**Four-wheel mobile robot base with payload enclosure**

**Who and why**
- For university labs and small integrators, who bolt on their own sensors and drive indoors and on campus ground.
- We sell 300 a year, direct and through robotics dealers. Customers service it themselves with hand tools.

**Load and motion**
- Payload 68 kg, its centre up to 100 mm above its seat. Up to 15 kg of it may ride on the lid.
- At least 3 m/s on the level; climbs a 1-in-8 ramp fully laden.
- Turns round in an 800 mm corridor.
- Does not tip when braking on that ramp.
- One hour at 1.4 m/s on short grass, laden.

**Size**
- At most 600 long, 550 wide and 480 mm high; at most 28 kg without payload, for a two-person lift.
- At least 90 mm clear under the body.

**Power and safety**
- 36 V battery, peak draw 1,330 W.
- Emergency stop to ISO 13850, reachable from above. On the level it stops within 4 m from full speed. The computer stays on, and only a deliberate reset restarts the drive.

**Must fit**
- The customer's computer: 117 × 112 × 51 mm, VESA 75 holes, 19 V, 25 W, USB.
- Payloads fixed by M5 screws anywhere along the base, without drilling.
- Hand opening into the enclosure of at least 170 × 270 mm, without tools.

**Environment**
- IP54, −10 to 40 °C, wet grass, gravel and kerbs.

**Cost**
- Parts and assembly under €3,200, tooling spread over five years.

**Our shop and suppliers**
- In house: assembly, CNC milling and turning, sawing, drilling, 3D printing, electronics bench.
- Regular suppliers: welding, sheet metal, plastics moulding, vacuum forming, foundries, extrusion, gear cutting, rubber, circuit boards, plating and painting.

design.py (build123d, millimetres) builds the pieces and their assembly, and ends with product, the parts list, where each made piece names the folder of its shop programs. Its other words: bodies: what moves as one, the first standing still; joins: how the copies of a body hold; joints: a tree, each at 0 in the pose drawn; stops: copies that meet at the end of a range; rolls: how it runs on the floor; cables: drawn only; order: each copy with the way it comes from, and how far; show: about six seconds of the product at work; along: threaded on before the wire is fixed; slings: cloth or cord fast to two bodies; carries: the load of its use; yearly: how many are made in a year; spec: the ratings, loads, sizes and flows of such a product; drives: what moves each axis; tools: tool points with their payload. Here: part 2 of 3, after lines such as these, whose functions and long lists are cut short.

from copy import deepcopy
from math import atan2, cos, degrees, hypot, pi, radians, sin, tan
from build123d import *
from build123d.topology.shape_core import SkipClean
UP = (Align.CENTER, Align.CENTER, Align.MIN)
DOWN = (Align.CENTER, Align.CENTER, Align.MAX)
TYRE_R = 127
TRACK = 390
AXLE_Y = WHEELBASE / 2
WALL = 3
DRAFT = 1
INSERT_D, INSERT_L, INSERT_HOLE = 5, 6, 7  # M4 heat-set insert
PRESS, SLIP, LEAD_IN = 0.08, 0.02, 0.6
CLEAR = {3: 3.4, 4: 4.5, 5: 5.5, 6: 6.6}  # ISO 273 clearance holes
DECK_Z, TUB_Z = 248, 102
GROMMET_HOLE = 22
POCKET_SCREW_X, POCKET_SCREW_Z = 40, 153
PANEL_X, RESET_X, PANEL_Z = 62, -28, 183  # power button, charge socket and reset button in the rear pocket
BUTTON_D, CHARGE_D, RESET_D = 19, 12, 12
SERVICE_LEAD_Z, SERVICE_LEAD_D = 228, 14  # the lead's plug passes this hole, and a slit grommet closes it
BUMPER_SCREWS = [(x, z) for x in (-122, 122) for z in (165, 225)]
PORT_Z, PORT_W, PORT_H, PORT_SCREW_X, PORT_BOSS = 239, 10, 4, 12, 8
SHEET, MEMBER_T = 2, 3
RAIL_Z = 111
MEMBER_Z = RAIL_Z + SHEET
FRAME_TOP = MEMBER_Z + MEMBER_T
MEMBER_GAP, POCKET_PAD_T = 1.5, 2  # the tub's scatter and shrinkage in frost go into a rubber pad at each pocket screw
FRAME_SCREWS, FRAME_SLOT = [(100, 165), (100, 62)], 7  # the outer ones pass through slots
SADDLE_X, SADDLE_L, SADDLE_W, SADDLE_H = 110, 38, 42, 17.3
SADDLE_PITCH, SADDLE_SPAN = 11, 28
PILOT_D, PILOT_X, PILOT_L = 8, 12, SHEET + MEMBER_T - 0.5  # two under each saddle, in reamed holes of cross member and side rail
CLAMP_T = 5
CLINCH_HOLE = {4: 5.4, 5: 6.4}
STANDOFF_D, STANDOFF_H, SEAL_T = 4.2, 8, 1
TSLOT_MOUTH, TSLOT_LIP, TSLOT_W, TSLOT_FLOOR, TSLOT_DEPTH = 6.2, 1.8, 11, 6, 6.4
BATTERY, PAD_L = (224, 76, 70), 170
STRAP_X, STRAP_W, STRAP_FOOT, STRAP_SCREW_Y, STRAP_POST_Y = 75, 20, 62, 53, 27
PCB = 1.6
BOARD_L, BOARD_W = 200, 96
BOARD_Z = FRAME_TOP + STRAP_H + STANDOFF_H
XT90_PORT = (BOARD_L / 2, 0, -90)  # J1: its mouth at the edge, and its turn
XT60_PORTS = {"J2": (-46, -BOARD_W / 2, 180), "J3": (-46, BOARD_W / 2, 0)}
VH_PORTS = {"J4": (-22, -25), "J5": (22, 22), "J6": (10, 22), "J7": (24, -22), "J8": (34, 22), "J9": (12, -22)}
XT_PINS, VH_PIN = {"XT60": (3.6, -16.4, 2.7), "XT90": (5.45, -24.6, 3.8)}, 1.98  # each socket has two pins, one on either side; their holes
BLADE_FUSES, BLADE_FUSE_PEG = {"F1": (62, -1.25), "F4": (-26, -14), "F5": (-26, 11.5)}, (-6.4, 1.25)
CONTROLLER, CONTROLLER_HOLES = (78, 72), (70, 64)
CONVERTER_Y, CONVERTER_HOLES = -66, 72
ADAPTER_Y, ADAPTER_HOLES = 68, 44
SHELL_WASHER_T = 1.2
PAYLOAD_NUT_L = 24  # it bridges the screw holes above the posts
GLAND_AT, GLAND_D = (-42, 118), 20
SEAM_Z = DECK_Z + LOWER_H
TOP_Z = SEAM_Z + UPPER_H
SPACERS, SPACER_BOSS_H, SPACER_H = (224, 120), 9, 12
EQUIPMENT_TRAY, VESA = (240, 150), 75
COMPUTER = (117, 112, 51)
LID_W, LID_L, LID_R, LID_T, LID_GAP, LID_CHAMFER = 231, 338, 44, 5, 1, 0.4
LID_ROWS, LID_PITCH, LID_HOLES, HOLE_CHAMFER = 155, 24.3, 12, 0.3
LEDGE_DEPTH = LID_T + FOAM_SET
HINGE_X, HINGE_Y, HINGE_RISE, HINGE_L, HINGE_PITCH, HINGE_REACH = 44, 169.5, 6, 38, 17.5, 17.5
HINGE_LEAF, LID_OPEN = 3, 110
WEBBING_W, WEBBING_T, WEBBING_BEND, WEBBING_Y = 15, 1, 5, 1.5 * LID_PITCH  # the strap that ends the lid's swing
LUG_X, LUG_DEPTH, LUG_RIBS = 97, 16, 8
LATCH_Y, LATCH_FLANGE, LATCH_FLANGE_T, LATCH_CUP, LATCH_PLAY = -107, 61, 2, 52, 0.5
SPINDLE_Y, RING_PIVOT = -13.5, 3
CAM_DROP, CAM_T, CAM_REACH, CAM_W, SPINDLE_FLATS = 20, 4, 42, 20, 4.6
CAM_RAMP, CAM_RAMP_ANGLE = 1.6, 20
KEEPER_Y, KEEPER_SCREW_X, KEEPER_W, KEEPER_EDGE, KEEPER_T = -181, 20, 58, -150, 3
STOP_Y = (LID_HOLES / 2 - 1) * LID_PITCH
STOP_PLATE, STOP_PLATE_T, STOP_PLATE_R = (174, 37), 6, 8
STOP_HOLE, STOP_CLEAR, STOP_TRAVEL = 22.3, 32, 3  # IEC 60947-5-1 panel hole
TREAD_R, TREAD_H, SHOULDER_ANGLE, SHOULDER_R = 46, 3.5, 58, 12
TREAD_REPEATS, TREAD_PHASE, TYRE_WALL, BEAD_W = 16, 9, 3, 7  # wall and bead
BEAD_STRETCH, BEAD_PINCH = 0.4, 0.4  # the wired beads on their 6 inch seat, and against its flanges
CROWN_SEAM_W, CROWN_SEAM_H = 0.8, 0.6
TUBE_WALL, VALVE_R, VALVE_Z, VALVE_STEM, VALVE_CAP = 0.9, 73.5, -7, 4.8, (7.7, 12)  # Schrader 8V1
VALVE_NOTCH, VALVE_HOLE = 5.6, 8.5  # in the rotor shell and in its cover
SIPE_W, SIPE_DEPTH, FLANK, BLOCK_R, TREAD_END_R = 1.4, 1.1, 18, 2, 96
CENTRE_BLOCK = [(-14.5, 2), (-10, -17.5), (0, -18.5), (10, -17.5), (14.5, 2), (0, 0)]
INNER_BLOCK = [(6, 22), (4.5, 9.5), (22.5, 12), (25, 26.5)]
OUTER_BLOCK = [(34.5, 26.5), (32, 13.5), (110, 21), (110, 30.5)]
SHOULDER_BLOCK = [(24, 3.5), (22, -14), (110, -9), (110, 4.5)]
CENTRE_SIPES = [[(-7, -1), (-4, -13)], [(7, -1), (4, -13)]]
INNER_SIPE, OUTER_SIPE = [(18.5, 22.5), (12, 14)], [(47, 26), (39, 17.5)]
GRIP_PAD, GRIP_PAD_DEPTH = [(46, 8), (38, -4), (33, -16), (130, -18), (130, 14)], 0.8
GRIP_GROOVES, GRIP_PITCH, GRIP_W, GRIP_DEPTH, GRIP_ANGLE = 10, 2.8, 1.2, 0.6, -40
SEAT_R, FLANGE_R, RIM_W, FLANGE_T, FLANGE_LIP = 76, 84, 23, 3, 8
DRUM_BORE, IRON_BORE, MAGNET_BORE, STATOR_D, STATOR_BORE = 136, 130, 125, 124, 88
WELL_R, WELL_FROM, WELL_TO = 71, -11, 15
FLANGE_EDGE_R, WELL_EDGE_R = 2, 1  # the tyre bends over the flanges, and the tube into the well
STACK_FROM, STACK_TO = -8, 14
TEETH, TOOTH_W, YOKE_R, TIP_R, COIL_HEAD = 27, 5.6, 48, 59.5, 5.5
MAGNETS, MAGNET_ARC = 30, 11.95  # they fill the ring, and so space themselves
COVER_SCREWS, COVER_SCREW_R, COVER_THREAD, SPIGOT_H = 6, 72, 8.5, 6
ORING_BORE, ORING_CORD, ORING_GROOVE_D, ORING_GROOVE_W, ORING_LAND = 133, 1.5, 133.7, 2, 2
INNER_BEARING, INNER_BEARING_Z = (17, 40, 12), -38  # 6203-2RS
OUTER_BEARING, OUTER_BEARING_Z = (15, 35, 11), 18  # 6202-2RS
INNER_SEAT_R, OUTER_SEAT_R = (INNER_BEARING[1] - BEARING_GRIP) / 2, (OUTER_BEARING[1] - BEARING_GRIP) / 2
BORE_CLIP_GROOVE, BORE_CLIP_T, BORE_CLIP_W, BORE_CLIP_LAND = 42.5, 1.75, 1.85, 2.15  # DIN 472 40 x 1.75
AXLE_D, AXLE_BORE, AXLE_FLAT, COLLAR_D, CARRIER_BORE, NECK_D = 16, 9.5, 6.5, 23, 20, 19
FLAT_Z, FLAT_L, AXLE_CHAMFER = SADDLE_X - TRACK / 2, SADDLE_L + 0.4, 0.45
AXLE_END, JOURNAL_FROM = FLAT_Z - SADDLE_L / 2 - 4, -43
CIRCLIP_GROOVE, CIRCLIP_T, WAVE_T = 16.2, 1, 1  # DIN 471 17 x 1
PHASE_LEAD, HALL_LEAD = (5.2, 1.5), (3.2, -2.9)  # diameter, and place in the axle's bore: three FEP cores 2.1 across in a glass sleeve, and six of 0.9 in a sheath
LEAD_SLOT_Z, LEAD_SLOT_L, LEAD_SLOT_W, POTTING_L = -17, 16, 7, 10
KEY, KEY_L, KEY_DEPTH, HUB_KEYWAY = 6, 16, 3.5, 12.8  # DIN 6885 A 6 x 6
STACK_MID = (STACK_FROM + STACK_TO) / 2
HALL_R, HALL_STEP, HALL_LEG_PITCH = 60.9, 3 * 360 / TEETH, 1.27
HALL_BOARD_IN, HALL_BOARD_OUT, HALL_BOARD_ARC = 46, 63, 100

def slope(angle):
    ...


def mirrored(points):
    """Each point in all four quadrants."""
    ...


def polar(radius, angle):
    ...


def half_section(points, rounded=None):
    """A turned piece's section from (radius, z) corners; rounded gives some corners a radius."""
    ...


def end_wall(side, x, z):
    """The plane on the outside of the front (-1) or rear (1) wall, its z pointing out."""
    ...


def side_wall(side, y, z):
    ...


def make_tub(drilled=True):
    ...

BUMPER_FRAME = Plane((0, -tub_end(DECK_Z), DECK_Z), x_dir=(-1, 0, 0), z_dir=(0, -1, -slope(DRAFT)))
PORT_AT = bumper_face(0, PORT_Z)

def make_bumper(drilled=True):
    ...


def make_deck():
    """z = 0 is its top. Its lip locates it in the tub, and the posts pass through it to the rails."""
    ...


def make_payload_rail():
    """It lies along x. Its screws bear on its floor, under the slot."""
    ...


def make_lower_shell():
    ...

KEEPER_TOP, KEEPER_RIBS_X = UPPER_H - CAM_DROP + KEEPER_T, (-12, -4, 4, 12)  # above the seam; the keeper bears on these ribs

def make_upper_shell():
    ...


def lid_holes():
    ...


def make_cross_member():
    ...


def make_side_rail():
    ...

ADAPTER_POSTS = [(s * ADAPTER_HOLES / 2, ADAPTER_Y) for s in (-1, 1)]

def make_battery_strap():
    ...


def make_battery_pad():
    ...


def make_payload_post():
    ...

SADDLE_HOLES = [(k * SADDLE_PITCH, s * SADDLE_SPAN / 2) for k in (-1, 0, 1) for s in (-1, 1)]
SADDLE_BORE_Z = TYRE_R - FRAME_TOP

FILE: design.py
def make_axle_saddle():
    with BuildPart() as saddle:
        Box(SADDLE_L, SADDLE_W, SADDLE_H, align=UP)
        with Locations(Plane.YZ.offset(SADDLE_L / 2)), Locations((0, SADDLE_BORE_Z)):
            CounterSinkHole(AXLE_D / 2, AXLE_D / 2 + LEAD_IN, counter_sink_angle=90)  # 16 H7
        with Locations(*[(x, y, SADDLE_H) for x, y in SADDLE_HOLES]):
            Hole(3)  # M6
        with GridLocations(2 * PILOT_X, 0, 2, 1):
            Cylinder(PILOT_D / 2 - SLIP, PILOT_L, align=DOWN)
        chamfer(saddle.edges().group_by(Axis.Z)[0], LEAD_IN)
    return saddle.part


def make_clamp_plate():
    with BuildPart() as plate:
        with BuildSketch():
            RectangleRounded(SADDLE_L, SADDLE_W + 4, 3)
            with GridLocations(2 * SADDLE_PITCH, SADDLE_SPAN, 2, 2):
                Circle(CLEAR[6] / 2, mode=Mode.SUBTRACT)
        extrude(amount=CLAMP_T)
    return plate.part


def make_power_board():
    with BuildPart() as board:
        with BuildSketch():
            RectangleRounded(BOARD_L, BOARD_W, 3)
            with GridLocations(2 * STRAP_X, 2 * STRAP_POST_Y, 2, 2):
                Circle(1.6, mode=Mode.SUBTRACT)
            for (pitch, back, hole), ports in ((XT_PINS["XT90"], [XT90_PORT]), (XT_PINS["XT60"], XT60_PORTS.values())):
                with Locations(*[Location((x, y), turn) for x, y, turn in ports]):
                    with Locations((0, back)), GridLocations(2 * pitch, 0, 2, 1):
                        Circle(hole / 2, mode=Mode.SUBTRACT)
            with Locations(*VH_PORTS.values()), GridLocations(2 * VH_PIN, 0, 2, 1):
                Circle(0.85, mode=Mode.SUBTRACT)
            with Locations(*BLADE_FUSES.values()), Locations(BLADE_FUSE_PEG):
                Circle(1.2, mode=Mode.SUBTRACT)
        extrude(amount=PCB)
    return board.part


# ---------------------------------------------------------------- wheel
def crown(angle, height=0.0):
    """Radius and z of the carcass where its normal leans by angle from the wheel's plane, height above it."""
    base, bend = TREAD_R - TREAD_H, max(min(angle, SHOULDER_ANGLE), -SHOULDER_ANGLE)
    centre = Vector(TYRE_R - TREAD_R, 0) + Vector(polar(base - SHOULDER_R, bend))
    return tuple(centre + Vector(polar(SHOULDER_R + height, angle)))[:2]


def carcass_section(height, bead_z, seat=SEAT_R - BEAD_STRETCH):
    """The tyre's section, height outside the carcass, closed along the seat."""
    with BuildSketch(Plane.XZ) as section:
        with BuildLine():
            ThreePointArc(*[crown(a, height) for a in (-SHOULDER_ANGLE, 0, SHOULDER_ANGLE)])
            for s in (-1, 1):
                wall = ThreePointArc(*[crown(s * a, height) for a in (SHOULDER_ANGLE, 110, 160)])
                Polyline(wall @ 1, (FLANGE_R + 0.5 + max(-height, 0) / 2, s * bead_z), (seat, s * bead_z))
            Line((seat, -bead_z), (seat, bead_z))
        make_face()
    return section.sketch


def tread_plane(corners):
    """The plane that touches the tread on a block, and a map from tread places into it."""
    across, along = [(min(c) + max(c)) / 2 for c in zip(*corners)]
    across = min(across, min(corners)[0] + 16)

    def place(angle, run, height=TREAD_H):
        radius, z = crown(angle, height)
        return Vector(*polar(radius, 90 - degrees(run / TYRE_R)), z)

    origin = place(across, along)
    plane = Plane(origin, x_dir=place(across + 1, along) - place(across - 1, along), z_dir=origin - place(across, along, 0))
    return plane, lambda points: [tuple(plane.to_local_coords(place(*p)))[:2] for p in points]


def tread_band(top, bottom):
    with BuildPart() as band:
        revolve(carcass_section(top, RIM_W), Axis.Z)
        revolve(carcass_section(bottom, RIM_W - BEAD_W, SEAT_R - 1), Axis.Z, mode=Mode.SUBTRACT)
        Cylinder(TREAD_END_R, TRACK, mode=Mode.SUBTRACT)
    return band.part


def tread_cut(plane, outline, depth, below=0.0):
    """What a groove of that outline takes from a block, down to depth under the tread."""
    with BuildPart() as cut:
        extrude(plane.offset(2) * outline, amount=-22)
        revolve(carcass_section(TREAD_H - depth - below, RIM_W), Axis.Z, mode=Mode.SUBTRACT)
    return cut.part


def grooves(lines, width):
    with BuildSketch() as outline:
        for a, b in lines:
            run = Vector(b) - Vector(a)
            with Locations(Vector(a) + run / 2):
                Rectangle(run.length + width, width, rotation=degrees(atan2(run.Y, run.X)))
    return outline.sketch


def tread_block(corners, sipes=(), pad=False):
    plane, flat = tread_plane(corners)
    with BuildPart() as block:
        for depth in (16, -1):
            with BuildSketch(plane.offset(-depth)) as outline:
                Polygon(*flat(corners), align=None)
                offset(amount=(depth - 0.5) * slope(FLANK), kind=Kind.INTERSECTION)
                fillet(outline.vertices(), BLOCK_R)
        loft(ruled=True)
        add(tread_band(TREAD_H, -0.5), mode=Mode.INTERSECT)
        if sipes:
            add(tread_cut(plane, grooves([flat(line) for line in sipes], SIPE_W), SIPE_DEPTH), mode=Mode.SUBTRACT)
        if pad:
            with BuildSketch(mode=Mode.PRIVATE) as patch:
                Polygon(*flat(GRIP_PAD), align=None)
            add(tread_cut(plane, patch.sketch, GRIP_PAD_DEPTH), mode=Mode.SUBTRACT)
            with BuildSketch(mode=Mode.PRIVATE) as hatch:
                with Locations(Location(flat(GRIP_PAD[1:2])[0], GRIP_ANGLE)), GridLocations(GRIP_PITCH, 0, GRIP_GROOVES, 1):
                    Rectangle(GRIP_W, 60)
                add(offset(patch.sketch, -0.8, kind=Kind.INTERSECTION, mode=Mode.PRIVATE), mode=Mode.INTERSECT)
            add(tread_cut(plane, hatch.sketch, GRIP_PAD_DEPTH, GRIP_DEPTH), mode=Mode.SUBTRACT)
    return block.part


def tread_repeat():
    """The seven blocks of one repeat."""
    side = [tread_block(INNER_BLOCK, [INNER_SIPE]), tread_block(OUTER_BLOCK, [OUTER_SIPE]), tread_block(SHOULDER_BLOCK, pad=True)]
    return Compound([tread_block(CENTRE_BLOCK, CENTRE_SIPES), *side, *[b.mirror(Plane.XY) for b in side]])


def make_inner_tube():
    with BuildPart() as tube:
        revolve(carcass_section(-TYRE_WALL, RIM_W - BEAD_W, SEAT_R), Axis.Z)
        revolve(carcass_section(-TYRE_WALL - TUBE_WALL, RIM_W - BEAD_W - TUBE_WALL, SEAT_R + TUBE_WALL), Axis.Z, mode=Mode.SUBTRACT)
        with Locations((SEAT_R, 0, VALVE_Z)):
            Cylinder(VALVE_STEM / 2, 4 * TUBE_WALL, rotation=(0, 90, 0), mode=Mode.SUBTRACT)
    return tube.part


def make_tube_valve():
    """Bent square; it lies under the inner bead and stands out of the motor cover"""
    cap = -RIM_W - FLANGE_T - 1
    with BuildPart() as valve:
        with Locations((VALVE_R, 0, VALVE_Z + VALVE_STEM / 2 + 1)):
            Cylinder(VALVE_STEM / 2, VALVE_Z + VALVE_STEM / 2 + 1 - cap, align=DOWN)
        with Locations((VALVE_R, 0, cap)):
            Cylinder(VALVE_CAP[0] / 2, VALVE_CAP[1], align=DOWN)
        chamfer(valve.edges().group_by(Axis.Z)[0], 1)
        with BuildSketch(Plane.YZ.offset(VALVE_R)):
            with Locations((0, VALVE_Z)):
                Circle(VALVE_STEM / 2 - SLIP)
        extrude(amount=SEAT_R + TUBE_WALL - VALVE_R)
    return valve.part


def tyre_sector():
    """One repeat of the tyre, from the x axis on."""
    step, blocks, crest = 360 / TREAD_REPEATS, tread_repeat(), TYRE_R - TREAD_H
    seam = [(crest - 0.4, -CROWN_SEAM_W), (crest + CROWN_SEAM_H, -CROWN_SEAM_W / 2), (crest + CROWN_SEAM_H, CROWN_SEAM_W / 2), (crest - 0.4, CROWN_SEAM_W)]
    with BuildPart() as sector:
        revolve(carcass_section(0, RIM_W + BEAD_PINCH).rotate(Axis.Z, -step), Axis.Z, 3 * step)
        revolve(half_section(seam).rotate(Axis.Z, -step), Axis.Z, 3 * step)
        with SkipClean():
            with PolarLocations(0, 2, TREAD_PHASE - 90, 2 * step):
                add(blocks, clean=False)
            revolve(half_section([(0, -TYRE_R), (2 * TYRE_R, -TYRE_R), (2 * TYRE_R, TYRE_R), (0, TYRE_R)]), Axis.Z, step, clean=False, mode=Mode.INTERSECT)
            revolve(carcass_section(-TYRE_WALL, RIM_W - BEAD_W, WELL_R).rotate(Axis.Z, 180), Axis.Z, clean=False, mode=Mode.SUBTRACT)
    return sector.part


def make_tyre():
    """The repeats' skins, sewn into one ring."""
    faces = tyre_sector().faces()
    skin = Compound(faces - faces.filter_by(GeomType.PLANE).sort_by(SortBy.AREA)[-2:])
    ring = Solid(Shell([face for k in range(TREAD_REPEATS) for face in deepcopy(skin).rotate(Axis.Z, 360 * k / TREAD_REPEATS).faces()]))
    with BuildPart() as tyre:
        add(ring, clean=False)
    return tyre.part


IRON_TO = STACK_TO
OUTER_SEAT_TO = OUTER_BEARING_Z + OUTER_BEARING[2]
INNER_SEAT_TO = INNER_BEARING_Z + INNER_BEARING[2]
COVER_HUB_TO = INNER_SEAT_TO + BORE_CLIP_W + BORE_CLIP_LAND
IRON_STOP, RING_STOP = 3.6, 3  # the shoulders behind back iron and magnets, and behind the bearings' outer rings
SHELL_WALL, HUB_WALL = 3.2, 4
DOME = [(0, OUTER_SEAT_TO + 6), (26, OUTER_SEAT_TO + 6), (62, RIM_W + FLANGE_T)]
DOME_R, TONGUE_W, TONGUE_H = 12, 36, 1.2
COVER_TAP_DRILL = COVER_THREAD + 1.5


def rim_lip(side):
    """The rim's flange, from its outer face round to the face that holds the tyre."""
    return [(r, side * z) for r, z in ((FLANGE_R - 3.7, RIM_W + FLANGE_T), (FLANGE_R - 3.3, RIM_W + FLANGE_LIP), (FLANGE_R - 0.2, RIM_W + FLANGE_LIP), (FLANGE_R, RIM_W))]


def turned_edge(builder, radius, z):
    """The edge at a corner of a turned piece's section."""
    return builder.edges().filter_by(GeomType.CIRCLE).sort_by_distance((0, radius, z))[0]


def rotor_shell_section():
    bore, seat, mouth, cap = DRUM_BORE / 2, OUTER_SEAT_R, -RIM_W, DOME[0][1]
    outside = [*DOME, *rim_lip(1), (SEAT_R, RIM_W), (SEAT_R, mouth + LEAD_IN), (SEAT_R - LEAD_IN, mouth)]
    drum = [(bore + LEAD_IN, mouth), (bore, mouth + LEAD_IN), (bore, IRON_TO), (bore - IRON_STOP, IRON_TO), (bore - IRON_STOP - 0.3, RIM_W - 0.2), (61, RIM_W - 0.1)]
    hub = [(25.5, cap - SHELL_WALL), (seat + HUB_WALL + 0.4, cap - SHELL_WALL), (seat + HUB_WALL, OUTER_BEARING_Z), (seat + LEAD_IN, OUTER_BEARING_Z),
           (seat, OUTER_BEARING_Z + LEAD_IN), (seat, OUTER_SEAT_TO), (seat - RING_STOP, OUTER_SEAT_TO), (seat - RING_STOP - 0.3, cap - SHELL_WALL), (0, cap - SHELL_WALL)]
    return half_section(outside + drum + hub, {1: DOME_R, 2: DOME_R, 3: 1, 4: 1, 5: 1, 14: 2, 17: 1.5, -2: 1.5})


def hub_tongue():
    """The raised strip across the shell's face; it lies opposite the valve."""
    face = [*DOME, (FLANGE_R - 2, RIM_W + FLANGE_T)]
    with BuildPart() as tongue:
        with BuildSketch(Plane.XY.offset(RIM_W)):
            SlotCenterPoint((-FLANGE_R / 2, 0), (0, 0), TONGUE_W)
        extrude(amount=RIM_W, taper=5 * DRAFT)
        band = [(r, z + TONGUE_H) for r, z in face] + [(r, z - TONGUE_H) for r, z in face[::-1]]
        revolve(half_section(band, {1: DOME_R, 2: DOME_R}), Axis.Z, mode=Mode.INTERSECT)
    return tongue.part


def valve_notch():
    """It is cast in, from the drum's mouth to the well."""
    with BuildPart() as notch:
        with BuildSketch(Plane.XY.offset(WELL_FROM + 0.5)):
            SlotCenterPoint((SEAT_R + 1, 0), (VALVE_R, 0), VALVE_NOTCH)
        extrude(amount=-RIM_W, taper=-2 * DRAFT)
    return notch.part


def make_rotor_shell():
    with BuildPart() as shell:
        revolve(rotor_shell_section(), Axis.Z)
        revolve(half_section([(WELL_R, WELL_FROM), (FLANGE_R, WELL_FROM), (FLANGE_R, WELL_TO), (WELL_R, WELL_TO)]), Axis.Z, mode=Mode.SUBTRACT)
        fillet(turned_edge(shell, FLANGE_R, RIM_W), FLANGE_EDGE_R)
        fillet([turned_edge(shell, SEAT_R, z) for z in (WELL_FROM, WELL_TO)], WELL_EDGE_R)
        add(hub_tongue())
        add(valve_notch(), mode=Mode.SUBTRACT)
        with Locations(Plane.YX.offset(RIM_W)), PolarLocations(COVER_SCREW_R, COVER_SCREWS):
            Hole(2, COVER_THREAD)  # M4
            Hole(1.65, COVER_TAP_DRILL)
    return shell.part


SPIGOT_D = DRUM_BORE - 2 * SLIP
ORING_Z = SPIGOT_H - RIM_W - ORING_LAND - ORING_GROOVE_W / 2


def motor_cover_section():
    spigot, seat, back, tip, floor = SPIGOT_D / 2, INNER_SEAT_R, INNER_BEARING_Z - 3, SPIGOT_H - RIM_W, 0.2 - RIM_W
    outside = [(seat - RING_STOP, back), (28, back), (60, -RIM_W - FLANGE_T), *rim_lip(-1)]
    register = [(spigot, -RIM_W), (spigot, tip - LEAD_IN), (spigot - LEAD_IN, tip), (spigot - SHELL_WALL, tip), (spigot - SHELL_WALL - 0.3, floor), (59, floor)]
    hub = [(27, back + SHELL_WALL), (seat + HUB_WALL + 0.4, back + SHELL_WALL), (seat + HUB_WALL, COVER_HUB_TO), (seat + LEAD_IN, COVER_HUB_TO),
           (seat, COVER_HUB_TO - LEAD_IN), (seat, INNER_BEARING_Z), (seat - RING_STOP + 0.2, INNER_BEARING_Z)]
    return half_section(outside + register + hub, {1: 8, 2: 8, 3: 1, 4: 1, 5: 1, 11: 1.5, -6: 1.5})


def make_motor_cover():
    with BuildPart() as cover:
        revolve(motor_cover_section(), Axis.Z)
        fillet(turned_edge(cover, FLANGE_R, -RIM_W), FLANGE_EDGE_R)
        with BuildSketch(Plane.XZ):
            with Locations((ORING_GROOVE_D / 2, ORING_Z)):
                Rectangle(ORING_CORD, ORING_GROOVE_W, align=(Align.MIN, Align.CENTER))
        revolve(axis=Axis.Z, mode=Mode.SUBTRACT)
        with Locations((0, 0, INNER_SEAT_TO)):
            Cylinder(BORE_CLIP_GROOVE / 2, BORE_CLIP_W, align=UP, mode=Mode.SUBTRACT)
        with Locations((VALVE_R, 0, -RIM_W)):
            Hole(VALVE_HOLE / 2, FLANGE_T)
        with Locations(Plane.YX.offset(RIM_W + FLANGE_T)), PolarLocations(COVER_SCREW_R, COVER_SCREWS):
            Hole(CLEAR[4] / 2, FLANGE_T)
    return cover.part


IRON_D, IRON_FROM, IRON_LEAD = DRUM_BORE - 4 * SLIP, STACK_FROM - 1, (0.4, 1)  # bonded: the hot shell would let go of a press fit


def make_back_iron():
    outer, inner = IRON_D / 2, IRON_BORE / 2
    with BuildPart() as iron:
        revolve(half_section([(inner, IRON_FROM), (outer, IRON_FROM), (outer, IRON_TO - IRON_LEAD[1]), (outer - IRON_LEAD[0], IRON_TO), (inner, IRON_TO)]), Axis.Z)
    return iron.part


def make_magnet():
    with BuildPart() as magnet:
        revolve(half_section([(r / 2, z) for r, z in ((MAGNET_BORE, STACK_FROM), (IRON_BORE, STACK_FROM), (IRON_BORE, STACK_TO), (MAGNET_BORE, STACK_TO))]), Axis.Z, MAGNET_ARC)
    return magnet.part


CARRIER_LIP, CARRIER_WEB, CARRIER_HUB = 5, 4, 32
CARRIER_WINDOWS, CARRIER_WINDOW_R, CARRIER_WINDOW_D = 6, 28.5, 17
CARRIER_D, CARRIER_STOP = STATOR_BORE + PRESS, 2  # knurled


def stator_carrier_section():
    rim, bore, hub, end = CARRIER_D / 2, CARRIER_BORE / 2, CARRIER_HUB / 2, STACK_TO + CARRIER_LIP
    low, high = STACK_MID - CARRIER_WEB / 2, STACK_MID + CARRIER_WEB / 2
    inner = [(bore + LEAD_IN, STACK_FROM), (hub, STACK_FROM), (hub + 0.4, low), (rim - 3.4, low), (rim - 3, STACK_FROM)]
    seat = [(rim - LEAD_IN, STACK_FROM), (rim, STACK_FROM + LEAD_IN), (rim, STACK_TO), (rim + CARRIER_STOP, STACK_TO), (rim + CARRIER_STOP - 0.1, end)]
    outer = [(rim - 2.9, end), (rim - 3.4, high), (hub + 0.4, high), (hub, STACK_TO), (bore, STACK_TO), (bore, STACK_FROM + LEAD_IN)]
    return half_section(inner + seat + outer, {2: 1.5, 3: 1.5, -5: 1.5, -4: 1.5})


def carrier_windows():
    with BuildPart() as windows:
        with Locations((0, 0, STACK_MID - CARRIER_WEB / 2)), PolarLocations(CARRIER_WINDOW_R, CARRIER_WINDOWS):
            Cone(CARRIER_WINDOW_D / 2, CARRIER_WINDOW_D / 2 - 0.2, CARRIER_WEB, align=UP)
    return windows.part


def make_stator_carrier():
    with BuildPart() as carrier:
        revolve(stator_carrier_section(), Axis.Z)
        add(carrier_windows(), mode=Mode.SUBTRACT)
        with BuildSketch(Plane.XY.offset(STACK_FROM)):
            Rectangle(HUB_KEYWAY, KEY, align=(Align.MIN, Align.CENTER))
        extrude(amount=STACK_TO - STACK_FROM, mode=Mode.SUBTRACT)
    return carrier.part


AXLE_TIP = OUTER_SEAT_TO + 0.5
CIRCLIP_Z = INNER_BEARING_Z - CIRCLIP_T - 0.1
AXLE_STEPS = [(AXLE_D - SLIP, AXLE_END), (INNER_BEARING[0] - 0.01, JOURNAL_FROM), (COLLAR_D, INNER_SEAT_TO), (CARRIER_BORE - 2 * SLIP, STACK_FROM),
              (NECK_D, STACK_TO), (OUTER_BEARING[0] - 0.01, OUTER_BEARING_Z - WAVE_T)]  # each diameter, and where it starts
AXLE_BORE_TO = LEAD_SLOT_Z + 3


def make_axle():
    """Its flat and keyway face +x; the lead slot goes right through."""
    with BuildPart() as axle:
        for (diameter, start), stop in zip(AXLE_STEPS, [z for _, z in AXLE_STEPS[1:]] + [AXLE_TIP]):
            with Locations((0, 0, start)):
                Cylinder(diameter / 2, stop - start, align=UP)
        for z in (AXLE_END, JOURNAL_FROM, STACK_TO, AXLE_TIP):
            chamfer(axle.edges().filter_by(GeomType.CIRCLE).filter_by_position(Axis.Z, z - 0.01, z + 0.01).sort_by(SortBy.RADIUS)[-1], AXLE_CHAMFER)
        with BuildSketch(Plane.XZ):
            with Locations((CIRCLIP_GROOVE / 2, CIRCLIP_Z)):
                Rectangle(CIRCLIP_T, INNER_BEARING_Z - CIRCLIP_Z, align=(Align.MIN, Align.MIN))
        revolve(axis=Axis.Z, mode=Mode.SUBTRACT)
        with Locations((0, 0, AXLE_END)):
            Cylinder(AXLE_BORE / 2, AXLE_BORE_TO - AXLE_END, align=UP, mode=Mode.SUBTRACT)
        with Locations((0, 0, AXLE_BORE_TO)):
            Cone(AXLE_BORE / 2, 0, AXLE_BORE / 2 * slope(20), align=UP, mode=Mode.SUBTRACT)
        with Locations((AXLE_FLAT, 0, FLAT_Z)):
            Box(AXLE_D, AXLE_D, FLAT_L, align=(Align.MIN, Align.CENTER, Align.CENTER), mode=Mode.SUBTRACT)
        with BuildSketch(Plane.YZ):
            with Locations((0, LEAD_SLOT_Z)):
                SlotOverall(LEAD_SLOT_L, LEAD_SLOT_W, rotation=90)
        extrude(amount=COLLAR_D, both=True, mode=Mode.SUBTRACT)
        with BuildSketch(Plane.YZ.offset(CARRIER_BORE / 2 - KEY_DEPTH)):
            with Locations((0, STACK_MID)):
                SlotOverall(KEY_L, KEY, rotation=90)
        extrude(amount=KEY, mode=Mode.SUBTRACT)
    return axle.part


def make_potting():
    """The silicone that seals both leads in the axle's mouth."""
    with BuildPart() as potting:
        with BuildSketch(Plane.XY.offset(AXLE_END)):
            Circle(AXLE_BORE / 2 - SLIP)
            for diameter, x in (PHASE_LEAD, HALL_LEAD):
                with Locations((x, 0)):
                    Circle(diameter / 2, mode=Mode.SUBTRACT)
        extrude(amount=POTTING_L)
    return potting.part


def make_key():
    with BuildPart() as key:
        with BuildSketch(Plane.YZ.offset(CARRIER_BORE / 2 - KEY_DEPTH)):
            with Locations((0, STACK_MID)):
                SlotOverall(KEY_L, KEY, rotation=90)
        extrude(amount=KEY)
    return key.part


HALL_ANGLES = [180 + k * HALL_STEP for k in (-1, 0, 1)]  # three slots apart: 240 electrical degrees
HALL_BODY = (1.6, 4, 3)


def make_stator_stack():
    with BuildPart() as stack:
        with BuildSketch(Plane.XY.offset(STACK_FROM)):
            Circle(STATOR_D / 2)
            Circle(TIP_R, mode=Mode.SUBTRACT)
            with PolarLocations(TIP_R + 1, TEETH, start_angle=180):
                Rectangle(6, 2.4, mode=Mode.SUBTRACT)
            with PolarLocations((YOKE_R + TIP_R) / 2, TEETH):
                Rectangle(TIP_R - YOKE_R + 2, TOOTH_W)
            Circle(YOKE_R)
            Circle(STATOR_BORE / 2, mode=Mode.SUBTRACT)
        extrude(amount=STACK_TO - STACK_FROM)
        with Locations(*[Location((*polar(HALL_R, a), STACK_FROM), a) for a in HALL_ANGLES]):
            Box(*HALL_BODY, align=UP, mode=Mode.SUBTRACT)
    return stack.part


def make_winding():
    """One coil on each tooth, and the ring of wires that joins them in three phases."""
    length, inner = STACK_TO - STACK_FROM, YOKE_R + 0.6
    with BuildPart() as coil:
        with BuildSketch(Plane.YZ.offset(inner)):
            with Locations((0, STACK_MID)):
                RectangleRounded(TOOTH_W + 5, length + 2 * COIL_HEAD, 4.5)
                Rectangle(TOOTH_W, length, mode=Mode.SUBTRACT)
        extrude(amount=TIP_R - 0.8 - inner)
    with BuildPart() as winding:
        with Locations((0, 0, STACK_FROM - 2.6)):
            Cylinder(inner + 0.8, 3)
            Cylinder(inner - 2.4, 3, mode=Mode.SUBTRACT)
        with PolarLocations(0, TEETH):
            add(coil.part)
    return winding.part


def make_hall_sensor():
    """TO-92S; z = 0 is where its legs leave the body."""
    with BuildPart() as sensor:
        Box(*HALL_BODY, align=UP)
        with GridLocations(0, HALL_LEG_PITCH, 1, 3):
            Box(0.4, 0.4, COIL_HEAD + PCB + 0.6, align=DOWN)
    return sensor.part


def hall_legs():
    return [tuple((Location(polar(HALL_R, a), a) * Location((0, k * HALL_LEG_PITCH))).position)[:2] for a in HALL_ANGLES for k in (-1, 0, 1)]

def make_hall_board():
    """It lies on the coils with its parts toward the cover."""
    with BuildPart() as board:
        with BuildSketch():
            with BuildLine():
                inner = CenterArc((0, 0), HALL_BOARD_IN, 180 - HALL_BOARD_ARC / 2, HALL_BOARD_ARC)
                outer = CenterArc((0, 0), HALL_BOARD_OUT, 180 - HALL_BOARD_ARC / 2, HALL_BOARD_ARC)
                Line(inner @ 0, outer @ 0)
                Line(inner @ 1, outer @ 1)
            make_face()
            with Locations(*hall_legs()):
                Circle(0.375, mode=Mode.SUBTRACT)
        extrude(amount=PCB)
    return board.part


# ---------------------------------------------------------------- bought parts
def hexagon(across_flats, z=0.0):
    with BuildSketch(Plane.XY.offset(z)) as outline:
        RegularPolygon(across_flats / 2, 6, major_radius=False)
    return outline.sketch


def turned(*steps):
    """A round part from (diameter, from, to) steps."""
    with BuildPart() as part:
        for diameter, start, stop in steps:
            with Locations((0, 0, start)):
                Cylinder(diameter / 2, stop - start, align=UP)
    return part.part


def bush(bore, *steps):
    with BuildPart() as part:
        add(turned(*steps))
        Hole(bore / 2)
    return part.part


def cap_screw(d, length):
    """ISO 4762"""
    head, key = {4: (7, 3), 5: (8.5, 4), 6: (10, 5)}[d]
    with BuildPart() as screw:
        add(turned((d, -length, 0), (head, 0, d)))
        chamfer(screw.edges().group_by(Axis.Z)[-1], d / 12)
        extrude(hexagon(key, d), amount=-0.55 * d, mode=Mode.SUBTRACT)
    return screw.part


def button_screw(d, length):
    """ISO 7380"""
    rim, high = 0.95 * d if d < 6 else 5.25, 0.55 * d
    with BuildPart() as screw:
        with BuildSketch(Plane.XZ):
            with BuildLine():
                Polyline((0.4 * d, high), (0, high), (0, -length), (d / 2, -length), (d / 2, 0), (rim, 0), (rim, 0.08 * d))
                RadiusArc((0.4 * d, high), (rim, 0.08 * d), d)
            make_face()
        revolve(axis=Axis.Z)
        extrude(hexagon({3: 2, 4: 2.5, 5: 3, 6: 4}[d], high), amount=-0.35 * d, mode=Mode.SUBTRACT)
    return screw.part


def make_slot_nut(length=12):
    """For the 20 series' slot 6; z = 0 is the rail's top."""
    side = [(4, -5), (5.2, -3.8), (5.2, -TSLOT_LIP), (2.95, -TSLOT_LIP), (2.95, -0.5)]
    with BuildPart() as part:
        with BuildSketch(Plane.XZ):
            Polygon(*side, *[(-x, z) for x, z in side[::-1]], align=None)
        extrude(amount=length / 2, both=True)
        Hole(2.5)  # M5
    return part.part


def make_port_screw():
    """Pan head tapping screw 2.9 x 9.5"""
    with BuildPart() as screw:
        revolve(half_section([(0, -9.5), (0.3, -9.5), (1.45, -7.2), (1.45, 0), (2.75, 0), (2.75, 1.4), (1.8, 2.4), (0, 2.4)]), Axis.Z)
    return screw.part


def make_blanking_screw():
    """ISO 4026 M5 x 4"""
    with BuildPart() as screw:
        Cylinder(2.5, 4, align=DOWN)
        chamfer(screw.edges().group_by(Axis.Z)[0], 0.6)
        extrude(hexagon(2.5), amount=-1.6, mode=Mode.SUBTRACT)
    return screw.part


def nut(bore, across_flats, height):
    with BuildPart() as part:
        extrude(hexagon(across_flats), amount=height)
        Hole(bore / 2)
    return part.part


def make_cam_nut():
    """ISO 7040 M6"""
    with BuildPart() as part:
        add(nut(6, 10, 5.2))
        add(bush(6, (9, 5.2, 7)))
    return part.part


def make_spacer():
    with BuildPart() as spacer:
        extrude(hexagon(7), amount=SPACER_H)
        Cylinder(2, INSERT_L, align=DOWN)
        with Locations((0, 0, SPACER_H)):
            Hole(2, 9.5)
    return spacer.part


def bearing_rings(bore, outside, width):
    split_d = bore + 0.32 * (outside - bore)
    return bush(bore, (split_d, 0, width)), bush(split_d + 0.2, (outside, 0, width))


def make_circlip():
    with BuildPart() as clip:
        with BuildSketch():
            with Locations((0.5, 0)):
                Circle(10)
            with Locations((-10, 0)):
                RectangleRounded(4.2, 10, 1.9)
            Circle(CIRCLIP_GROOVE / 2, mode=Mode.SUBTRACT)
            with Locations((-10, 0)):
                Rectangle(8, 1.6, mode=Mode.SUBTRACT)
                with GridLocations(0, 5.6, 1, 2):
                    Circle(0.85, mode=Mode.SUBTRACT)
        extrude(amount=CIRCLIP_T)
    return clip.part


def make_bearing_clip():
    with BuildPart() as clip:
        with BuildSketch():
            Circle(BORE_CLIP_GROOVE / 2)
            with Locations((-0.8, 0)):
                Circle(18.1, mode=Mode.SUBTRACT)
            with PolarLocations(17.3, 2, 163, 68):
                Circle(2.6)
                Circle(1.25, mode=Mode.SUBTRACT)
            Rectangle(BORE_CLIP_GROOVE, 6, align=(Align.MAX, Align.CENTER), mode=Mode.SUBTRACT)
        extrude(amount=BORE_CLIP_T)
    return clip.part


def grommet(bore, hole, flange):
    """z = 0 is the face of the wall that it is pushed in from."""
    return bush(bore, (flange, 0, 1.5), (hole, -WALL, 0), (hole + 2.4, -WALL - 1.5, -WALL))


# Plugs: width, height, nose, grip, and the length of the socket; z = 0 is the socket's mouth
PLUGS = {"XT90": (21, 10.2, 10, 12, 20), "XT60": (15.6, 8.2, 7, 9, 14), "MT60": (13, 12, 7, 9, 13), "VH": (7.9, 8.5, 6, 5.5, 11), "PH": (11.9, 4.5, 4, 2, 6), "PH6": (13.8, 4.5, 4, 2, 6)}
MT60_ROUND = 14  # a motor's plugs, 14 and 14.5 over their corners, pass grommet, saddle and cover bearing; the phase plug leads, on its longer lead


def keyed(kind, shrink=0.0):
    width, height = (size - 2 * shrink for size in PLUGS[kind][:2])
    with BuildSketch() as outline:
        Rectangle(width, height)
        chamfer(outline.vertices().group_by(Axis.X)[0], height / 4)
        if kind == "MT60":
            Circle(MT60_ROUND / 2 - shrink, mode=Mode.INTERSECT)
    return outline.sketch


def plug(kind):
    with BuildPart() as part:
        extrude(keyed(kind), amount=PLUGS[kind][3])
        extrude(keyed(kind, 1 - SLIP / 2), amount=-PLUGS[kind][2])
    return part.part


def socket(kind, tail=0.0):
    with BuildPart() as part:
        extrude(keyed(kind), amount=-PLUGS[kind][4] - tail)
        extrude(keyed(kind, 1), amount=-PLUGS[kind][2], mode=Mode.SUBTRACT)
    return part.part


def xt_socket(kind):
    pitch, back, hole = XT_PINS[kind]
    with BuildPart() as part:
        add(socket(kind, hole / 2 + 0.75 - back - PLUGS[kind][4]))
        with BuildSketch(Plane.XZ):
            with Locations((0, back)), GridLocations(2 * pitch, 0, 2, 1):
                Circle(hole / 2 - 0.1)
        extrude(amount=-PLUGS[kind][1] / 2 - PCB - 1)
    return part.part


def make_vh_socket():
    with BuildPart() as part:
        add(socket("VH"))
        with Locations((0, 0, -PLUGS["VH"][4])), GridLocations(2 * VH_PIN, 0, 2, 1):
            Box(1.1, 1.1, PCB + 1, align=DOWN)
    return part.part


def upright(kind, x, y, turn=0):
    """The mouth of a socket that stands on a board."""
    return Location((x, y, PCB + PLUGS[kind][4]), turn)


def lying(kind, x, y, turn):
    """The mouth of a socket that lies on a board and faces +y, turned by turn."""
    return Location((x, y, PCB + PLUGS[kind][1] / 2), turn) * Rot(X=-90)


CONTROLLER_PORTS = {
    "supply": ("XT60", upright("XT60", 0, 27)),
    "service": ("PH", upright("PH", 0, -29)),
    **{("can", s): ("PH", upright("PH", s * 26, 26, 90)) for s in (-1, 1)},
    **{("phases", s): ("MT60", upright("MT60", s * 31, 0)) for s in (-1, 1)},
    **{("hall", s): ("PH6", lying("PH6", s * CONTROLLER[0] / 2, -16, -90 * s)) for s in (-1, 1)},
}
ADAPTER_PORT = upright("PH", 11, 0, 90)


def make_controller():
    with BuildPart() as unit:
        with BuildSketch():
            RectangleRounded(*CONTROLLER, 3)
            with GridLocations(*CONTROLLER_HOLES, 2, 2):
                Circle(1.6, mode=Mode.SUBTRACT)
        extrude(amount=PCB)
        with Locations(*[(x, y, PCB) for x in (-15, 15) for y in (27, -29)]):
            Cylinder(5, 17, align=UP)
        for kind, mouth in CONTROLLER_PORTS.values():
            with Locations(mouth):
                add(socket(kind))
    return unit.part


def finned(length, width, base, height, pitch):
    with BuildPart() as block:
        Box(length, width, height, align=UP)
        with Locations((0, 0, base)), GridLocations(pitch, 0, int(length / pitch) - 1, 1):
            Box(pitch - 1.6, width, height, align=UP, mode=Mode.SUBTRACT)
    return block.part


CONVERTER_H, CONVERTER_LEADS = 24, 24


def make_converter():
    with BuildPart() as unit:
        with BuildSketch():
            RectangleRounded(CONVERTER_HOLES + 12, 38, 4)
            with GridLocations(CONVERTER_HOLES, 0, 2, 1):
                Circle(CLEAR[4] / 2, mode=Mode.SUBTRACT)
        extrude(amount=SHEET)
        Box(60, 38, CONVERTER_H - 5, align=UP)
        add(finned(36, 38, CONVERTER_H - 5, CONVERTER_H, 4))
        with GridLocations(2 * CONVERTER_LEADS, 0, 2, 1):
            Cylinder(3.5, CONVERTER_H, align=UP)
    return unit.part


def make_can_adapter():
    with BuildPart() as unit:
        with BuildSketch():
            RectangleRounded(ADAPTER_HOLES + 8, 20, 2)
            with GridLocations(ADAPTER_HOLES, 0, 2, 1):
                Circle(1.6, mode=Mode.SUBTRACT)
        extrude(amount=PCB)
        Box(7, 7, PCB + 1.5, align=UP)
        with Locations((-12, 0)):
            Box(8, 12, PCB + 10, align=UP)
        with Locations(ADAPTER_PORT):
            add(socket("PH"))
    return unit.part


def make_battery():
    with BuildPart() as pack:
        Box(*BATTERY, align=UP)
        fillet(pack.edges(), 4)
    return pack.part


COMPUTER_PORTS, COMPUTER_PORT_Z = {"power": -42, "usb": -14}, 26
USB_A, USB_GRIP, BARREL_GRIP = (12, 4.5), 18, 20


def make_computer():
    with BuildPart() as unit:
        with BuildSketch():
            RectangleRounded(*COMPUTER[:2], 8)
        extrude(amount=COMPUTER[2])
        chamfer(unit.edges().group_by(Axis.Z)[-1], 1.5)
        with Locations(Plane.YX), GridLocations(VESA, VESA, 2, 2):
            Hole(2, 10)
        with Locations((0, 0, COMPUTER[2])), GridLocations(7, 0, 11, 1):
            Box(3, 70, 1.5, align=DOWN, mode=Mode.SUBTRACT)
        with BuildSketch(Plane.XZ.offset(-COMPUTER[1] / 2)):
            with Locations((COMPUTER_PORTS["power"], COMPUTER_PORT_Z)):
                Circle(2.75)
            with Locations(*[(COMPUTER_PORTS["usb"] + 20 * k, COMPUTER_PORT_Z) for k in range(3)]):
                Rectangle(*USB_A)
        extrude(amount=10, mode=Mode.SUBTRACT)
    return unit.part


def make_usb_plug():
    with BuildPart() as part:
        Box(USB_A[0] + SLIP, USB_A[1] + SLIP, 10, align=DOWN)
        with BuildSketch():
            RectangleRounded(16, 8, 2)
        extrude(amount=USB_GRIP)
    return part.part


PORT_FLANGE_T, PORT_TAIL = 2, 4


def make_service_port():
    """A USB-C panel socket; z = 0 is the face that lies on its bosses."""
    with BuildPart() as port:
        with BuildSketch():
            with Locations((0, 0.5)):
                RectangleRounded(2 * PORT_SCREW_X + 7, 8, 2)
            with Locations((0, 1)), GridLocations(2 * PORT_SCREW_X, 0, 2, 1):
                Circle(1.6, mode=Mode.SUBTRACT)
        extrude(amount=-PORT_FLANGE_T)
        with Locations((0, 0, -PORT_TAIL)):
            Box(13, 6, PORT_TAIL + PORT_BOSS - 0.5, align=UP)
        with BuildSketch(Plane.XY.offset(PORT_BOSS - 0.5)):
            RectangleRounded(9, 3.3, 1.4)
            RectangleRounded(8.3, 2.6, 1.1, mode=Mode.SUBTRACT)
            Rectangle(6.6, 0.7)
        extrude(amount=WALL)
    return port.part


BUTTON_L, CHARGE_L, RESET_L, GLAND_H, GLAND_THREAD = 32, 18, 20, 24, 9
USER_LEADS = {"power": 3.5, "usb": 4, "stop": 3}
GLAND_WAYS = {name: polar(3, angle) for name, angle in zip(USER_LEADS, (-90, 30, 150))}


def make_power_button():
    with BuildPart() as button:
        add(turned((22, 0, 2), (BUTTON_D, -12, 0), (17, -BUTTON_L, -12)))
        chamfer(button.edges().group_by(Axis.Z)[-1], 1)
        add(bush(13.5, (15.5, 1.4, 2)), mode=Mode.SUBTRACT)
    return button.part


def make_reset_button():
    with BuildPart() as button:
        add(turned((15, 0, 2), (9, 2, 3.5), (RESET_D, -10, 0), (10, -RESET_L, -10)))
        chamfer(button.edges().group_by(Axis.Z)[-1], 0.5)
    return button.part


def make_charge_socket():
    with BuildPart() as part:
        add(turned((15, 0, 2), (CHARGE_D, -9, 8), (9, -CHARGE_L, -9)))
        with Locations((0, 0, 8)):
            Hole(4.6, 7)
        with PolarLocations(2.3, 3):
            Cylinder(0.5, 6.5, align=UP)
    return part.part


def make_gland():
    with BuildPart() as gland:
        add(turned((GLAND_D, -GLAND_THREAD, GLAND_H)))
        fillet(gland.edges().group_by(Axis.Z)[-1], 3.5)
        extrude(hexagon(24), amount=4)
        extrude(hexagon(24, 7), amount=10)
        for name, diameter in USER_LEADS.items():
            with Locations(GLAND_WAYS[name]):
                Hole(diameter / 2)
    return gland.part


def hinge_leaf(side):
    """The plate of the rear (1) or front (-1) leaf; the origin is on the pin."""
    with BuildPart() as leaf:
        with BuildSketch(Plane.XY.offset(-HINGE_RISE)) as outline:
            with Locations((0, side * (HINGE_REACH + 8.5) / 2)):
                Rectangle(HINGE_L, HINGE_REACH + 0.5)
            fillet(outline.vertices().group_by(Axis.Y)[-1 if side > 0 else 0], 4)
            with Locations((0, side * HINGE_REACH)), GridLocations(HINGE_PITCH, 0, 2, 1):
                Circle(CLEAR[4] / 2, mode=Mode.SUBTRACT)
        extrude(amount=HINGE_LEAF)
    return leaf.part


def knuckle(side, start, stop):
    with BuildPart() as part:
        with BuildSketch(Plane.YZ.offset(start)):
            Circle(3.2)
            corners = [(0, -2.6), (2.6, 0), (7, HINGE_LEAF - HINGE_RISE), (7, -HINGE_RISE), (4, -HINGE_RISE)]
            Polygon(*[(side * y, z) for y, z in corners[::-side]], align=None)
        extrude(amount=stop - start)
    return part.part


BARREL = 13


def make_hinge_base():
    with BuildPart() as hinge:
        add(hinge_leaf(1))
        add([knuckle(1, BARREL + 0.2, HINGE_L / 2), knuckle(1, -HINGE_L / 2, -BARREL - 0.2)])
        Cylinder(1.5, HINGE_L - 1, rotation=(0, 90, 0))
    return hinge.part


def make_hinge_flap():
    with BuildPart() as hinge:
        add(hinge_leaf(-1))
        add(knuckle(-1, -BARREL, BARREL))
        Cylinder(1.52, HINGE_L, rotation=(0, 90, 0), mode=Mode.SUBTRACT)
    return hinge.part


def make_lid_strap():
    """It hangs in a loop between its eye under the lid and its eye on the lug; z = 0 is the lid's top."""
    lid_eye, lug_eye = Vector(LID_ROWS / 2, -LID_T - WEBBING_T / 2), Vector(LUG_X, -LEDGE_DEPTH - WALL + WEBBING_T / 2)
    opened = Pos(0, HINGE_Y, HINGE_RISE) * Rot(X=-LID_OPEN) * Pos(lid_eye.X, WEBBING_Y - HINGE_Y, lid_eye.Y - HINGE_RISE)
    length = (opened.position - Vector(lug_eye.X, WEBBING_Y, lug_eye.Y)).length
    left, right = lid_eye.X - 11, lug_eye.X - 10.5
    level_runs = lid_eye.X + lug_eye.X - 2 * left - (8 - 2 * pi) * WEBBING_BEND
    low = (lid_eye.Y + lug_eye.Y + level_runs - length) / 2
    with BuildPart() as strap:
        with BuildSketch(Plane.XZ):
            with BuildLine():
                FilletPolyline(lid_eye + (7, 0), (left, lid_eye.Y), (left, low), (right, low), (right, lug_eye.Y), lug_eye + (7, 0), radius=WEBBING_BEND)
            trace(line_width=WEBBING_T)
        extrude(amount=WEBBING_W / 2, both=True)
        for eye, size in ((lid_eye, 5), (lug_eye, 4)):
            with Locations((eye.X, 0, eye.Y)):
                Cylinder(CLEAR[size] / 2, WEBBING_T, mode=Mode.SUBTRACT)
    return strap.part


CLIP_X, CLIP_DROP = -50, 5


def make_lead_clip():
    """z = 0 is its sticky face."""
    with BuildPart() as clip:
        Box(19, 19, 1.5, align=DOWN)
        Box(8, 7, CLIP_DROP + 3.5, align=DOWN)
        with Locations((0, 0, -CLIP_DROP)):
            Cylinder(USER_LEADS["stop"] / 2, 8, rotation=(0, 90, 0), mode=Mode.SUBTRACT)
    return clip.part


RING_Y, RING, RING_BAR, RING_STEM = 8.5, (20.5, 14.5), 4.5, 7.8
LATCH_DEPTH, SPINDLE_D, SPINDLE_HEAD, SPINDLE_THREAD = 16, 8, 10, 12


def make_latch_body():
    with BuildPart() as body:
        add(turned((LATCH_FLANGE, -LATCH_FLANGE_T, 0), (LATCH_CUP, -LATCH_DEPTH, -LATCH_FLANGE_T)))
        chamfer(body.edges().group_by(Axis.Z)[-1], 1.2, 4.5)
        with Locations((0, SPINDLE_Y, -LATCH_DEPTH)):
            Cylinder(7, CAM_DROP - LATCH_DEPTH - 0.1, align=DOWN)
        with BuildSketch():
            with Locations((0, RING_Y)):
                Ellipse(RING[0] + 0.8, RING[1] + 0.8)
            with Locations((0, SPINDLE_Y + 2)):
                RectangleRounded(2 * RING_STEM + 4, 22, 7)
        extrude(amount=-2 * RING_PIVOT - 0.5, mode=Mode.SUBTRACT)
        with BuildSketch(Plane.XY.offset(-2 * RING_PIVOT - 0.5)):
            with Locations((0, RING_Y)):
                Ellipse(RING[0] - RING_BAR, RING[1] - RING_BAR)
        extrude(amount=2 * RING_PIVOT + 2.5 - LATCH_DEPTH, mode=Mode.SUBTRACT)
        with Locations((0, SPINDLE_Y)):
            Hole(SPINDLE_D / 2 + 0.04)
    return body.part


def make_latch_spindle():
    """The origin is on its axis, in the lid's top."""
    with BuildPart() as spindle:
        add(turned((6, -CAM_DROP - SPINDLE_THREAD, -CAM_DROP)))
        Box(SPINDLE_FLATS, 6, 2 * (CAM_DROP + SPINDLE_THREAD), mode=Mode.INTERSECT)
        add(turned((SPINDLE_HEAD, -2 * RING_PIVOT - 0.5, -0.3), (SPINDLE_D, -CAM_DROP, -1)))
        fillet(spindle.edges().group_by(Axis.Z)[-1], 1.2)
        Box(1, SPINDLE_HEAD, 2.4, mode=Mode.SUBTRACT)
        with Locations((0, 0, -RING_PIVOT)):
            Cylinder(1.2, 2 * RING_STEM, rotation=(0, 90, 0))
    return spindle.part


def make_latch_ring():
    """The origin is on its pivot."""
    with BuildPart() as ring:
        with BuildSketch(Plane.XY.offset(-0.5)):
            with Locations((0, RING_Y - SPINDLE_Y)):
                Ellipse(*RING)
            Rectangle(2 * RING_STEM, 12, align=(Align.CENTER, Align.MIN))
            with Locations((0, RING_Y - SPINDLE_Y)):
                Ellipse(RING[0] - RING_BAR, RING[1] - RING_BAR, mode=Mode.SUBTRACT)
        extrude(amount=RING_PIVOT)
        Cylinder(RING_PIVOT - 0.5, 2 * RING_STEM, rotation=(0, 90, 0))
        Box(SPINDLE_HEAD + 0.2, SPINDLE_HEAD + 2, 10, mode=Mode.SUBTRACT)
        Cylinder(1.23, 2 * RING_STEM, rotation=(0, 90, 0), mode=Mode.SUBTRACT)
    return ring.part


def make_latch_cam():
    """The ramps on its edges draw the lid down on the gasket"""
    with BuildPart() as cam:
        with BuildSketch():
            with Locations((0, CAM_W / 4 - CAM_REACH / 2)):
                SlotOverall(CAM_REACH + CAM_W / 2, CAM_W, rotation=90)
        extrude(amount=CAM_T - CAM_RAMP)
        extrude(cam.faces().sort_by(Axis.Z)[-1], amount=CAM_RAMP, taper=90 - CAM_RAMP_ANGLE)
        with BuildSketch():
            Circle(3.1)
            Rectangle(SPINDLE_FLATS + 0.2, CAM_W, mode=Mode.INTERSECT)
        extrude(amount=CAM_T, mode=Mode.SUBTRACT)
    return cam.part


STOP_COLLAR, STOP_COLLAR_H, STOP_DEPTH = 30, 10, 38


def make_stop_body():
    """z = 0 is the plate's top."""
    with BuildPart() as body:
        add(turned((STOP_COLLAR, 0, STOP_COLLAR_H), (22, -14, 0), (19, 10 - STOP_DEPTH, -14)))
        with Locations((0, 0, -STOP_DEPTH)):
            Box(14, 14, 10, align=UP)
        with Locations((0, 0, STOP_COLLAR_H)):
            Hole(6.05, 16)
    return body.part


def make_stop_head():
    with BuildPart() as head:
        roof = STOP_COLLAR_H + STOP_TRAVEL
        revolve(half_section([(0, 0), (6, 0), (6, roof), (15.1, roof), (15.1, 8.5), (16, 8.5), (16, 13), (18.5, 16.5), (18.5, 20), (13, 21.5), (0, 22)], {9: 20}), Axis.Z)
    return head.part


# ---------------------------------------------------------------- places
FLIP = Rot(X=180)
WHEELS = {"front left": (-1, -1), "front right": (1, -1), "rear left": (-1, 1), "rear right": (1, 1)}
HUBS = [Plane((sx * TRACK / 2, sy * AXLE_Y, TYRE_R), x_dir=(0, 0, 1), z_dir=(sx, 0, 0)).location for sx, sy in WHEELS.values()]
TREAD_TURNS = (-4, 14, 3, 8)  # the tread points the same way on both sides
SADDLES = [Location((sx * SADDLE_X, sy * AXLE_Y, FRAME_TOP), 90 - 90 * sx) for sx, sy in WHEELS.values()]
ENDS = [Rot(Z=0), Rot(Z=180)]  # front, rear
BUMPERS = [end * BUMPER_FRAME.location for end in ENDS]
PORTS = [place * Pos(0, PORT_AT.Y, PORT_AT.Z - WALL - PORT_BOSS) for place in BUMPERS]
CONTROLLERS = [end * Pos(0, -AXLE_Y, MEMBER_Z + STANDOFF_H) for end in ENDS]
BOARD = Pos(0, 0, BOARD_Z)
BOARD_PORTS = {"J1": BOARD * lying("XT90", *XT90_PORT), **{name: BOARD * lying("XT60", *at) for name, at in XT60_PORTS.items()},
               **{name: BOARD * upright("VH", *at) for name, at in VH_PORTS.items()}}
ADAPTER = Pos(0, ADAPTER_Y, MEMBER_Z + STANDOFF_H)
POWER_BUTTON, CHARGE_SOCKET, RESET_BUTTON = (end_wall(1, x, PANEL_Z).location for x in (-PANEL_X, PANEL_X, RESET_X))
TRAY_Z = DECK_Z + SPACER_BOSS_H + SPACER_H
COMPUTER_PLUGS = {name: Pos(x, COMPUTER[1] / 2, TRAY_Z + SHEET + COMPUTER_PORT_Z) * Rot(X=-90) for name, x in COMPUTER_PORTS.items()}
HINGES = [Pos(x, HINGE_Y, TOP_Z + HINGE_RISE) for x in (-HINGE_X, HINGE_X)]
SPINDLE = Pos(0, LATCH_Y + SPINDLE_Y, TOP_Z)
STOP = Pos(0, STOP_Y, TOP_Z + STOP_PLATE_T)
SPACER_PLACES = mirrored([(SPACERS[0] / 2, SPACERS[1] / 2)])
KEEPER_SCREWS = [(x, KEEPER_Y) for x in (-KEEPER_SCREW_X, KEEPER_SCREW_X)]
CONTROLLER_POSTS = [place * Pos(x, y) for place in CONTROLLERS for x, y in mirrored([(CONTROLLER_HOLES[0] / 2, CONTROLLER_HOLES[1] / 2)])]
BOARD_POSTS = [BOARD * Pos(x, y) for x, y in mirrored([(STRAP_X, STRAP_POST_Y)])]
PCB_POSTS = CONTROLLER_POSTS + [Pos(x, y, MEMBER_Z + STANDOFF_H) for x, y in ADAPTER_POSTS] + BOARD_POSTS
POCKET_SCREWS = [end_wall(s, x, POCKET_SCREW_Z).location for s in (-1, 1) for x in (-POCKET_SCREW_X, POCKET_SCREW_X)]
STRAP_EYE, LUG = Pos(LID_ROWS / 2, WEBBING_Y, TOP_Z - LID_T - WEBBING_T), Pos(LUG_X, WEBBING_Y, TOP_Z - LEDGE_DEPTH - WALL)
SPARE_HOLES = [(x, y) for x, y in lid_holes() if y < STOP_Y - LID_PITCH and hypot(x - LID_ROWS / 2, y - WEBBING_Y) > 1]
BUMPER_INSERTS = [end_wall(s, x, z).location * FLIP for s in (-1, 1) for x, z in BUMPER_SCREWS]


def level(points, z):
    return [Pos(x, y, z) for x, y in points]


def controller_plugs(*names):
    return [place * CONTROLLER_PORTS[name][1] for place in CONTROLLERS for name in names]


if __name__ == "__main__":
    tub, bumper, deck, lower_shell, upper_shell = make_tub(), make_bumper(), make_deck(), make_lower_shell(), make_upper_shell()
    cross_member, side_rail, strap, post = make_cross_member(), make_side_rail(), make_battery_strap(), make_payload_post()
    saddle, clamp_plate, axle, key, carrier = make_axle_saddle(), make_clamp_plate(), make_axle(), make_key(), make_stator_carrier()
    stack, winding, hall_sensor, hall_board = make_stator_stack(), make_winding(), make_hall_sensor(), make_hall_board()
    rotor_shell, cover, back_iron, magnet = make_rotor_shell(), make_motor_cover(), make_back_iron(), make_magnet()
    tyre, inner_tube, valve, payload_rail, slot_nut = make_tyre(), make_inner_tube(), make_tube_valve(), make_payload_rail(), make_slot_nut()
    circlip, bearing_clip, wave_washer = make_circlip(), make_bearing_clip(), bush(15.3, (21, 0, WAVE_T))
    (inner_race, inner_ring), (outer_race, outer_ring) = bearing_rings(*INNER_BEARING), bearing_rings(*OUTER_BEARING)
    axle_grommet, lead_grommet = grommet(AXLE_D - 0.4, GROMMET_HOLE, 27), grommet(3, SERVICE_LEAD_D, 17)
    controller, heat_sink, service_port, spacer = make_controller(), finned(44, 40, 6, 20, 4), make_service_port(), make_spacer()
    potting, o_ring = make_potting(), Torus((ORING_BORE + ORING_CORD) / 2, ORING_CORD / 2)
    battery_pad, hinge_base, hinge_flap = make_battery_pad(), make_hinge_base(), make_hinge_flap()
    payload_nut = make_slot_nut(PAYLOAD_NUT_L)
    xt90_plug, xt60_plug, phase_plug, vh_plug, ph_plug, hall_plug = (plug(kind) for kind in PLUGS)
    xt60_socket, vh_socket = xt_socket("XT60"), make_vh_socket()
    insert, standoff = bush(4, (INSERT_D, -INSERT_L, 0)), bush(3, (STANDOFF_D, 0, STANDOFF_H))
    clinch_m4, clinch_m5 = bush(4, (7.9, 0, 2), (CLINCH_HOLE[4], -0.9, 0)), bush(5, (8.7, 0, 2), (CLINCH_HOLE[5], -0.9, 0))
    button_m3, button_m4, button_m5, button_m5_long, button_m6 = (button_screw(*size) for size in ((3, 6), (4, 10), (5, 10), (5, 12), (6, 16)))
    cap_m4, cap_m5, cap_m6, deck_screw, port_screw = cap_screw(4, 10), cap_screw(5, 12), cap_screw(6, 20), cap_screw(6, 16), make_port_screw()
    button_m4_short, cap_m4_short, blanking_screw = button_screw(4, 8), cap_screw(4, 8), make_blanking_screw()
    seal_m4, seal_m5 = bush(4.9, (8.6, 0, SEAL_T)), bush(5.7, (9, 0, SEAL_T))
    pocket_pad, shell_washer = bush(5.3, (15, 0, POCKET_PAD_T)), bush(5.3, (15, 0, SHELL_WASHER_T))
    tyres = [Pos(sx * TRACK / 2, sy * AXLE_Y, TYRE_R) * Rot(X=turn) * Rot(Y=90) for (sx, sy), turn in zip(WHEELS.values(), TREAD_TURNS)]
    keeper_z = SEAM_Z + KEEPER_TOP

    assembly = Compound(children=[
        Location((0, 0, TUB_Z)) * tub,  # Tub-1
        *[place * bumper for place in BUMPERS],  # Bumper
        *[place * insert for place in BUMPER_INSERTS],  # Bumper insert
        *[place * Pos(Z=WALL) * seal_m4 for place in BUMPER_INSERTS],  # Bumper seal
        *[place * Pos(Z=WALL + SEAL_T) * button_m4 for place in BUMPER_INSERTS],  # Bumper screw
        *[place * service_port for place in PORTS],  # Service port
        *[place * Pos(x, 1, -PORT_FLANGE_T) * FLIP * port_screw for place in PORTS for x in (-PORT_SCREW_X, PORT_SCREW_X)],  # Port screw
        *[side_wall(sx, sy * AXLE_Y, TYRE_R).location * axle_grommet for sx, sy in WHEELS.values()],  # Axle grommet
        *[end_wall(s, 0, SERVICE_LEAD_Z).location * Pos(Z=-WALL) * FLIP * lead_grommet for s in (-1, 1)],  # Lead grommet
        *[place * insert for place in level(mirrored(FRAME_SCREWS), RAIL_Z)],  # Floor insert
        *[end * Pos(SADDLE_X, 0, RAIL_Z) * side_rail for end in ENDS],  # Side rail
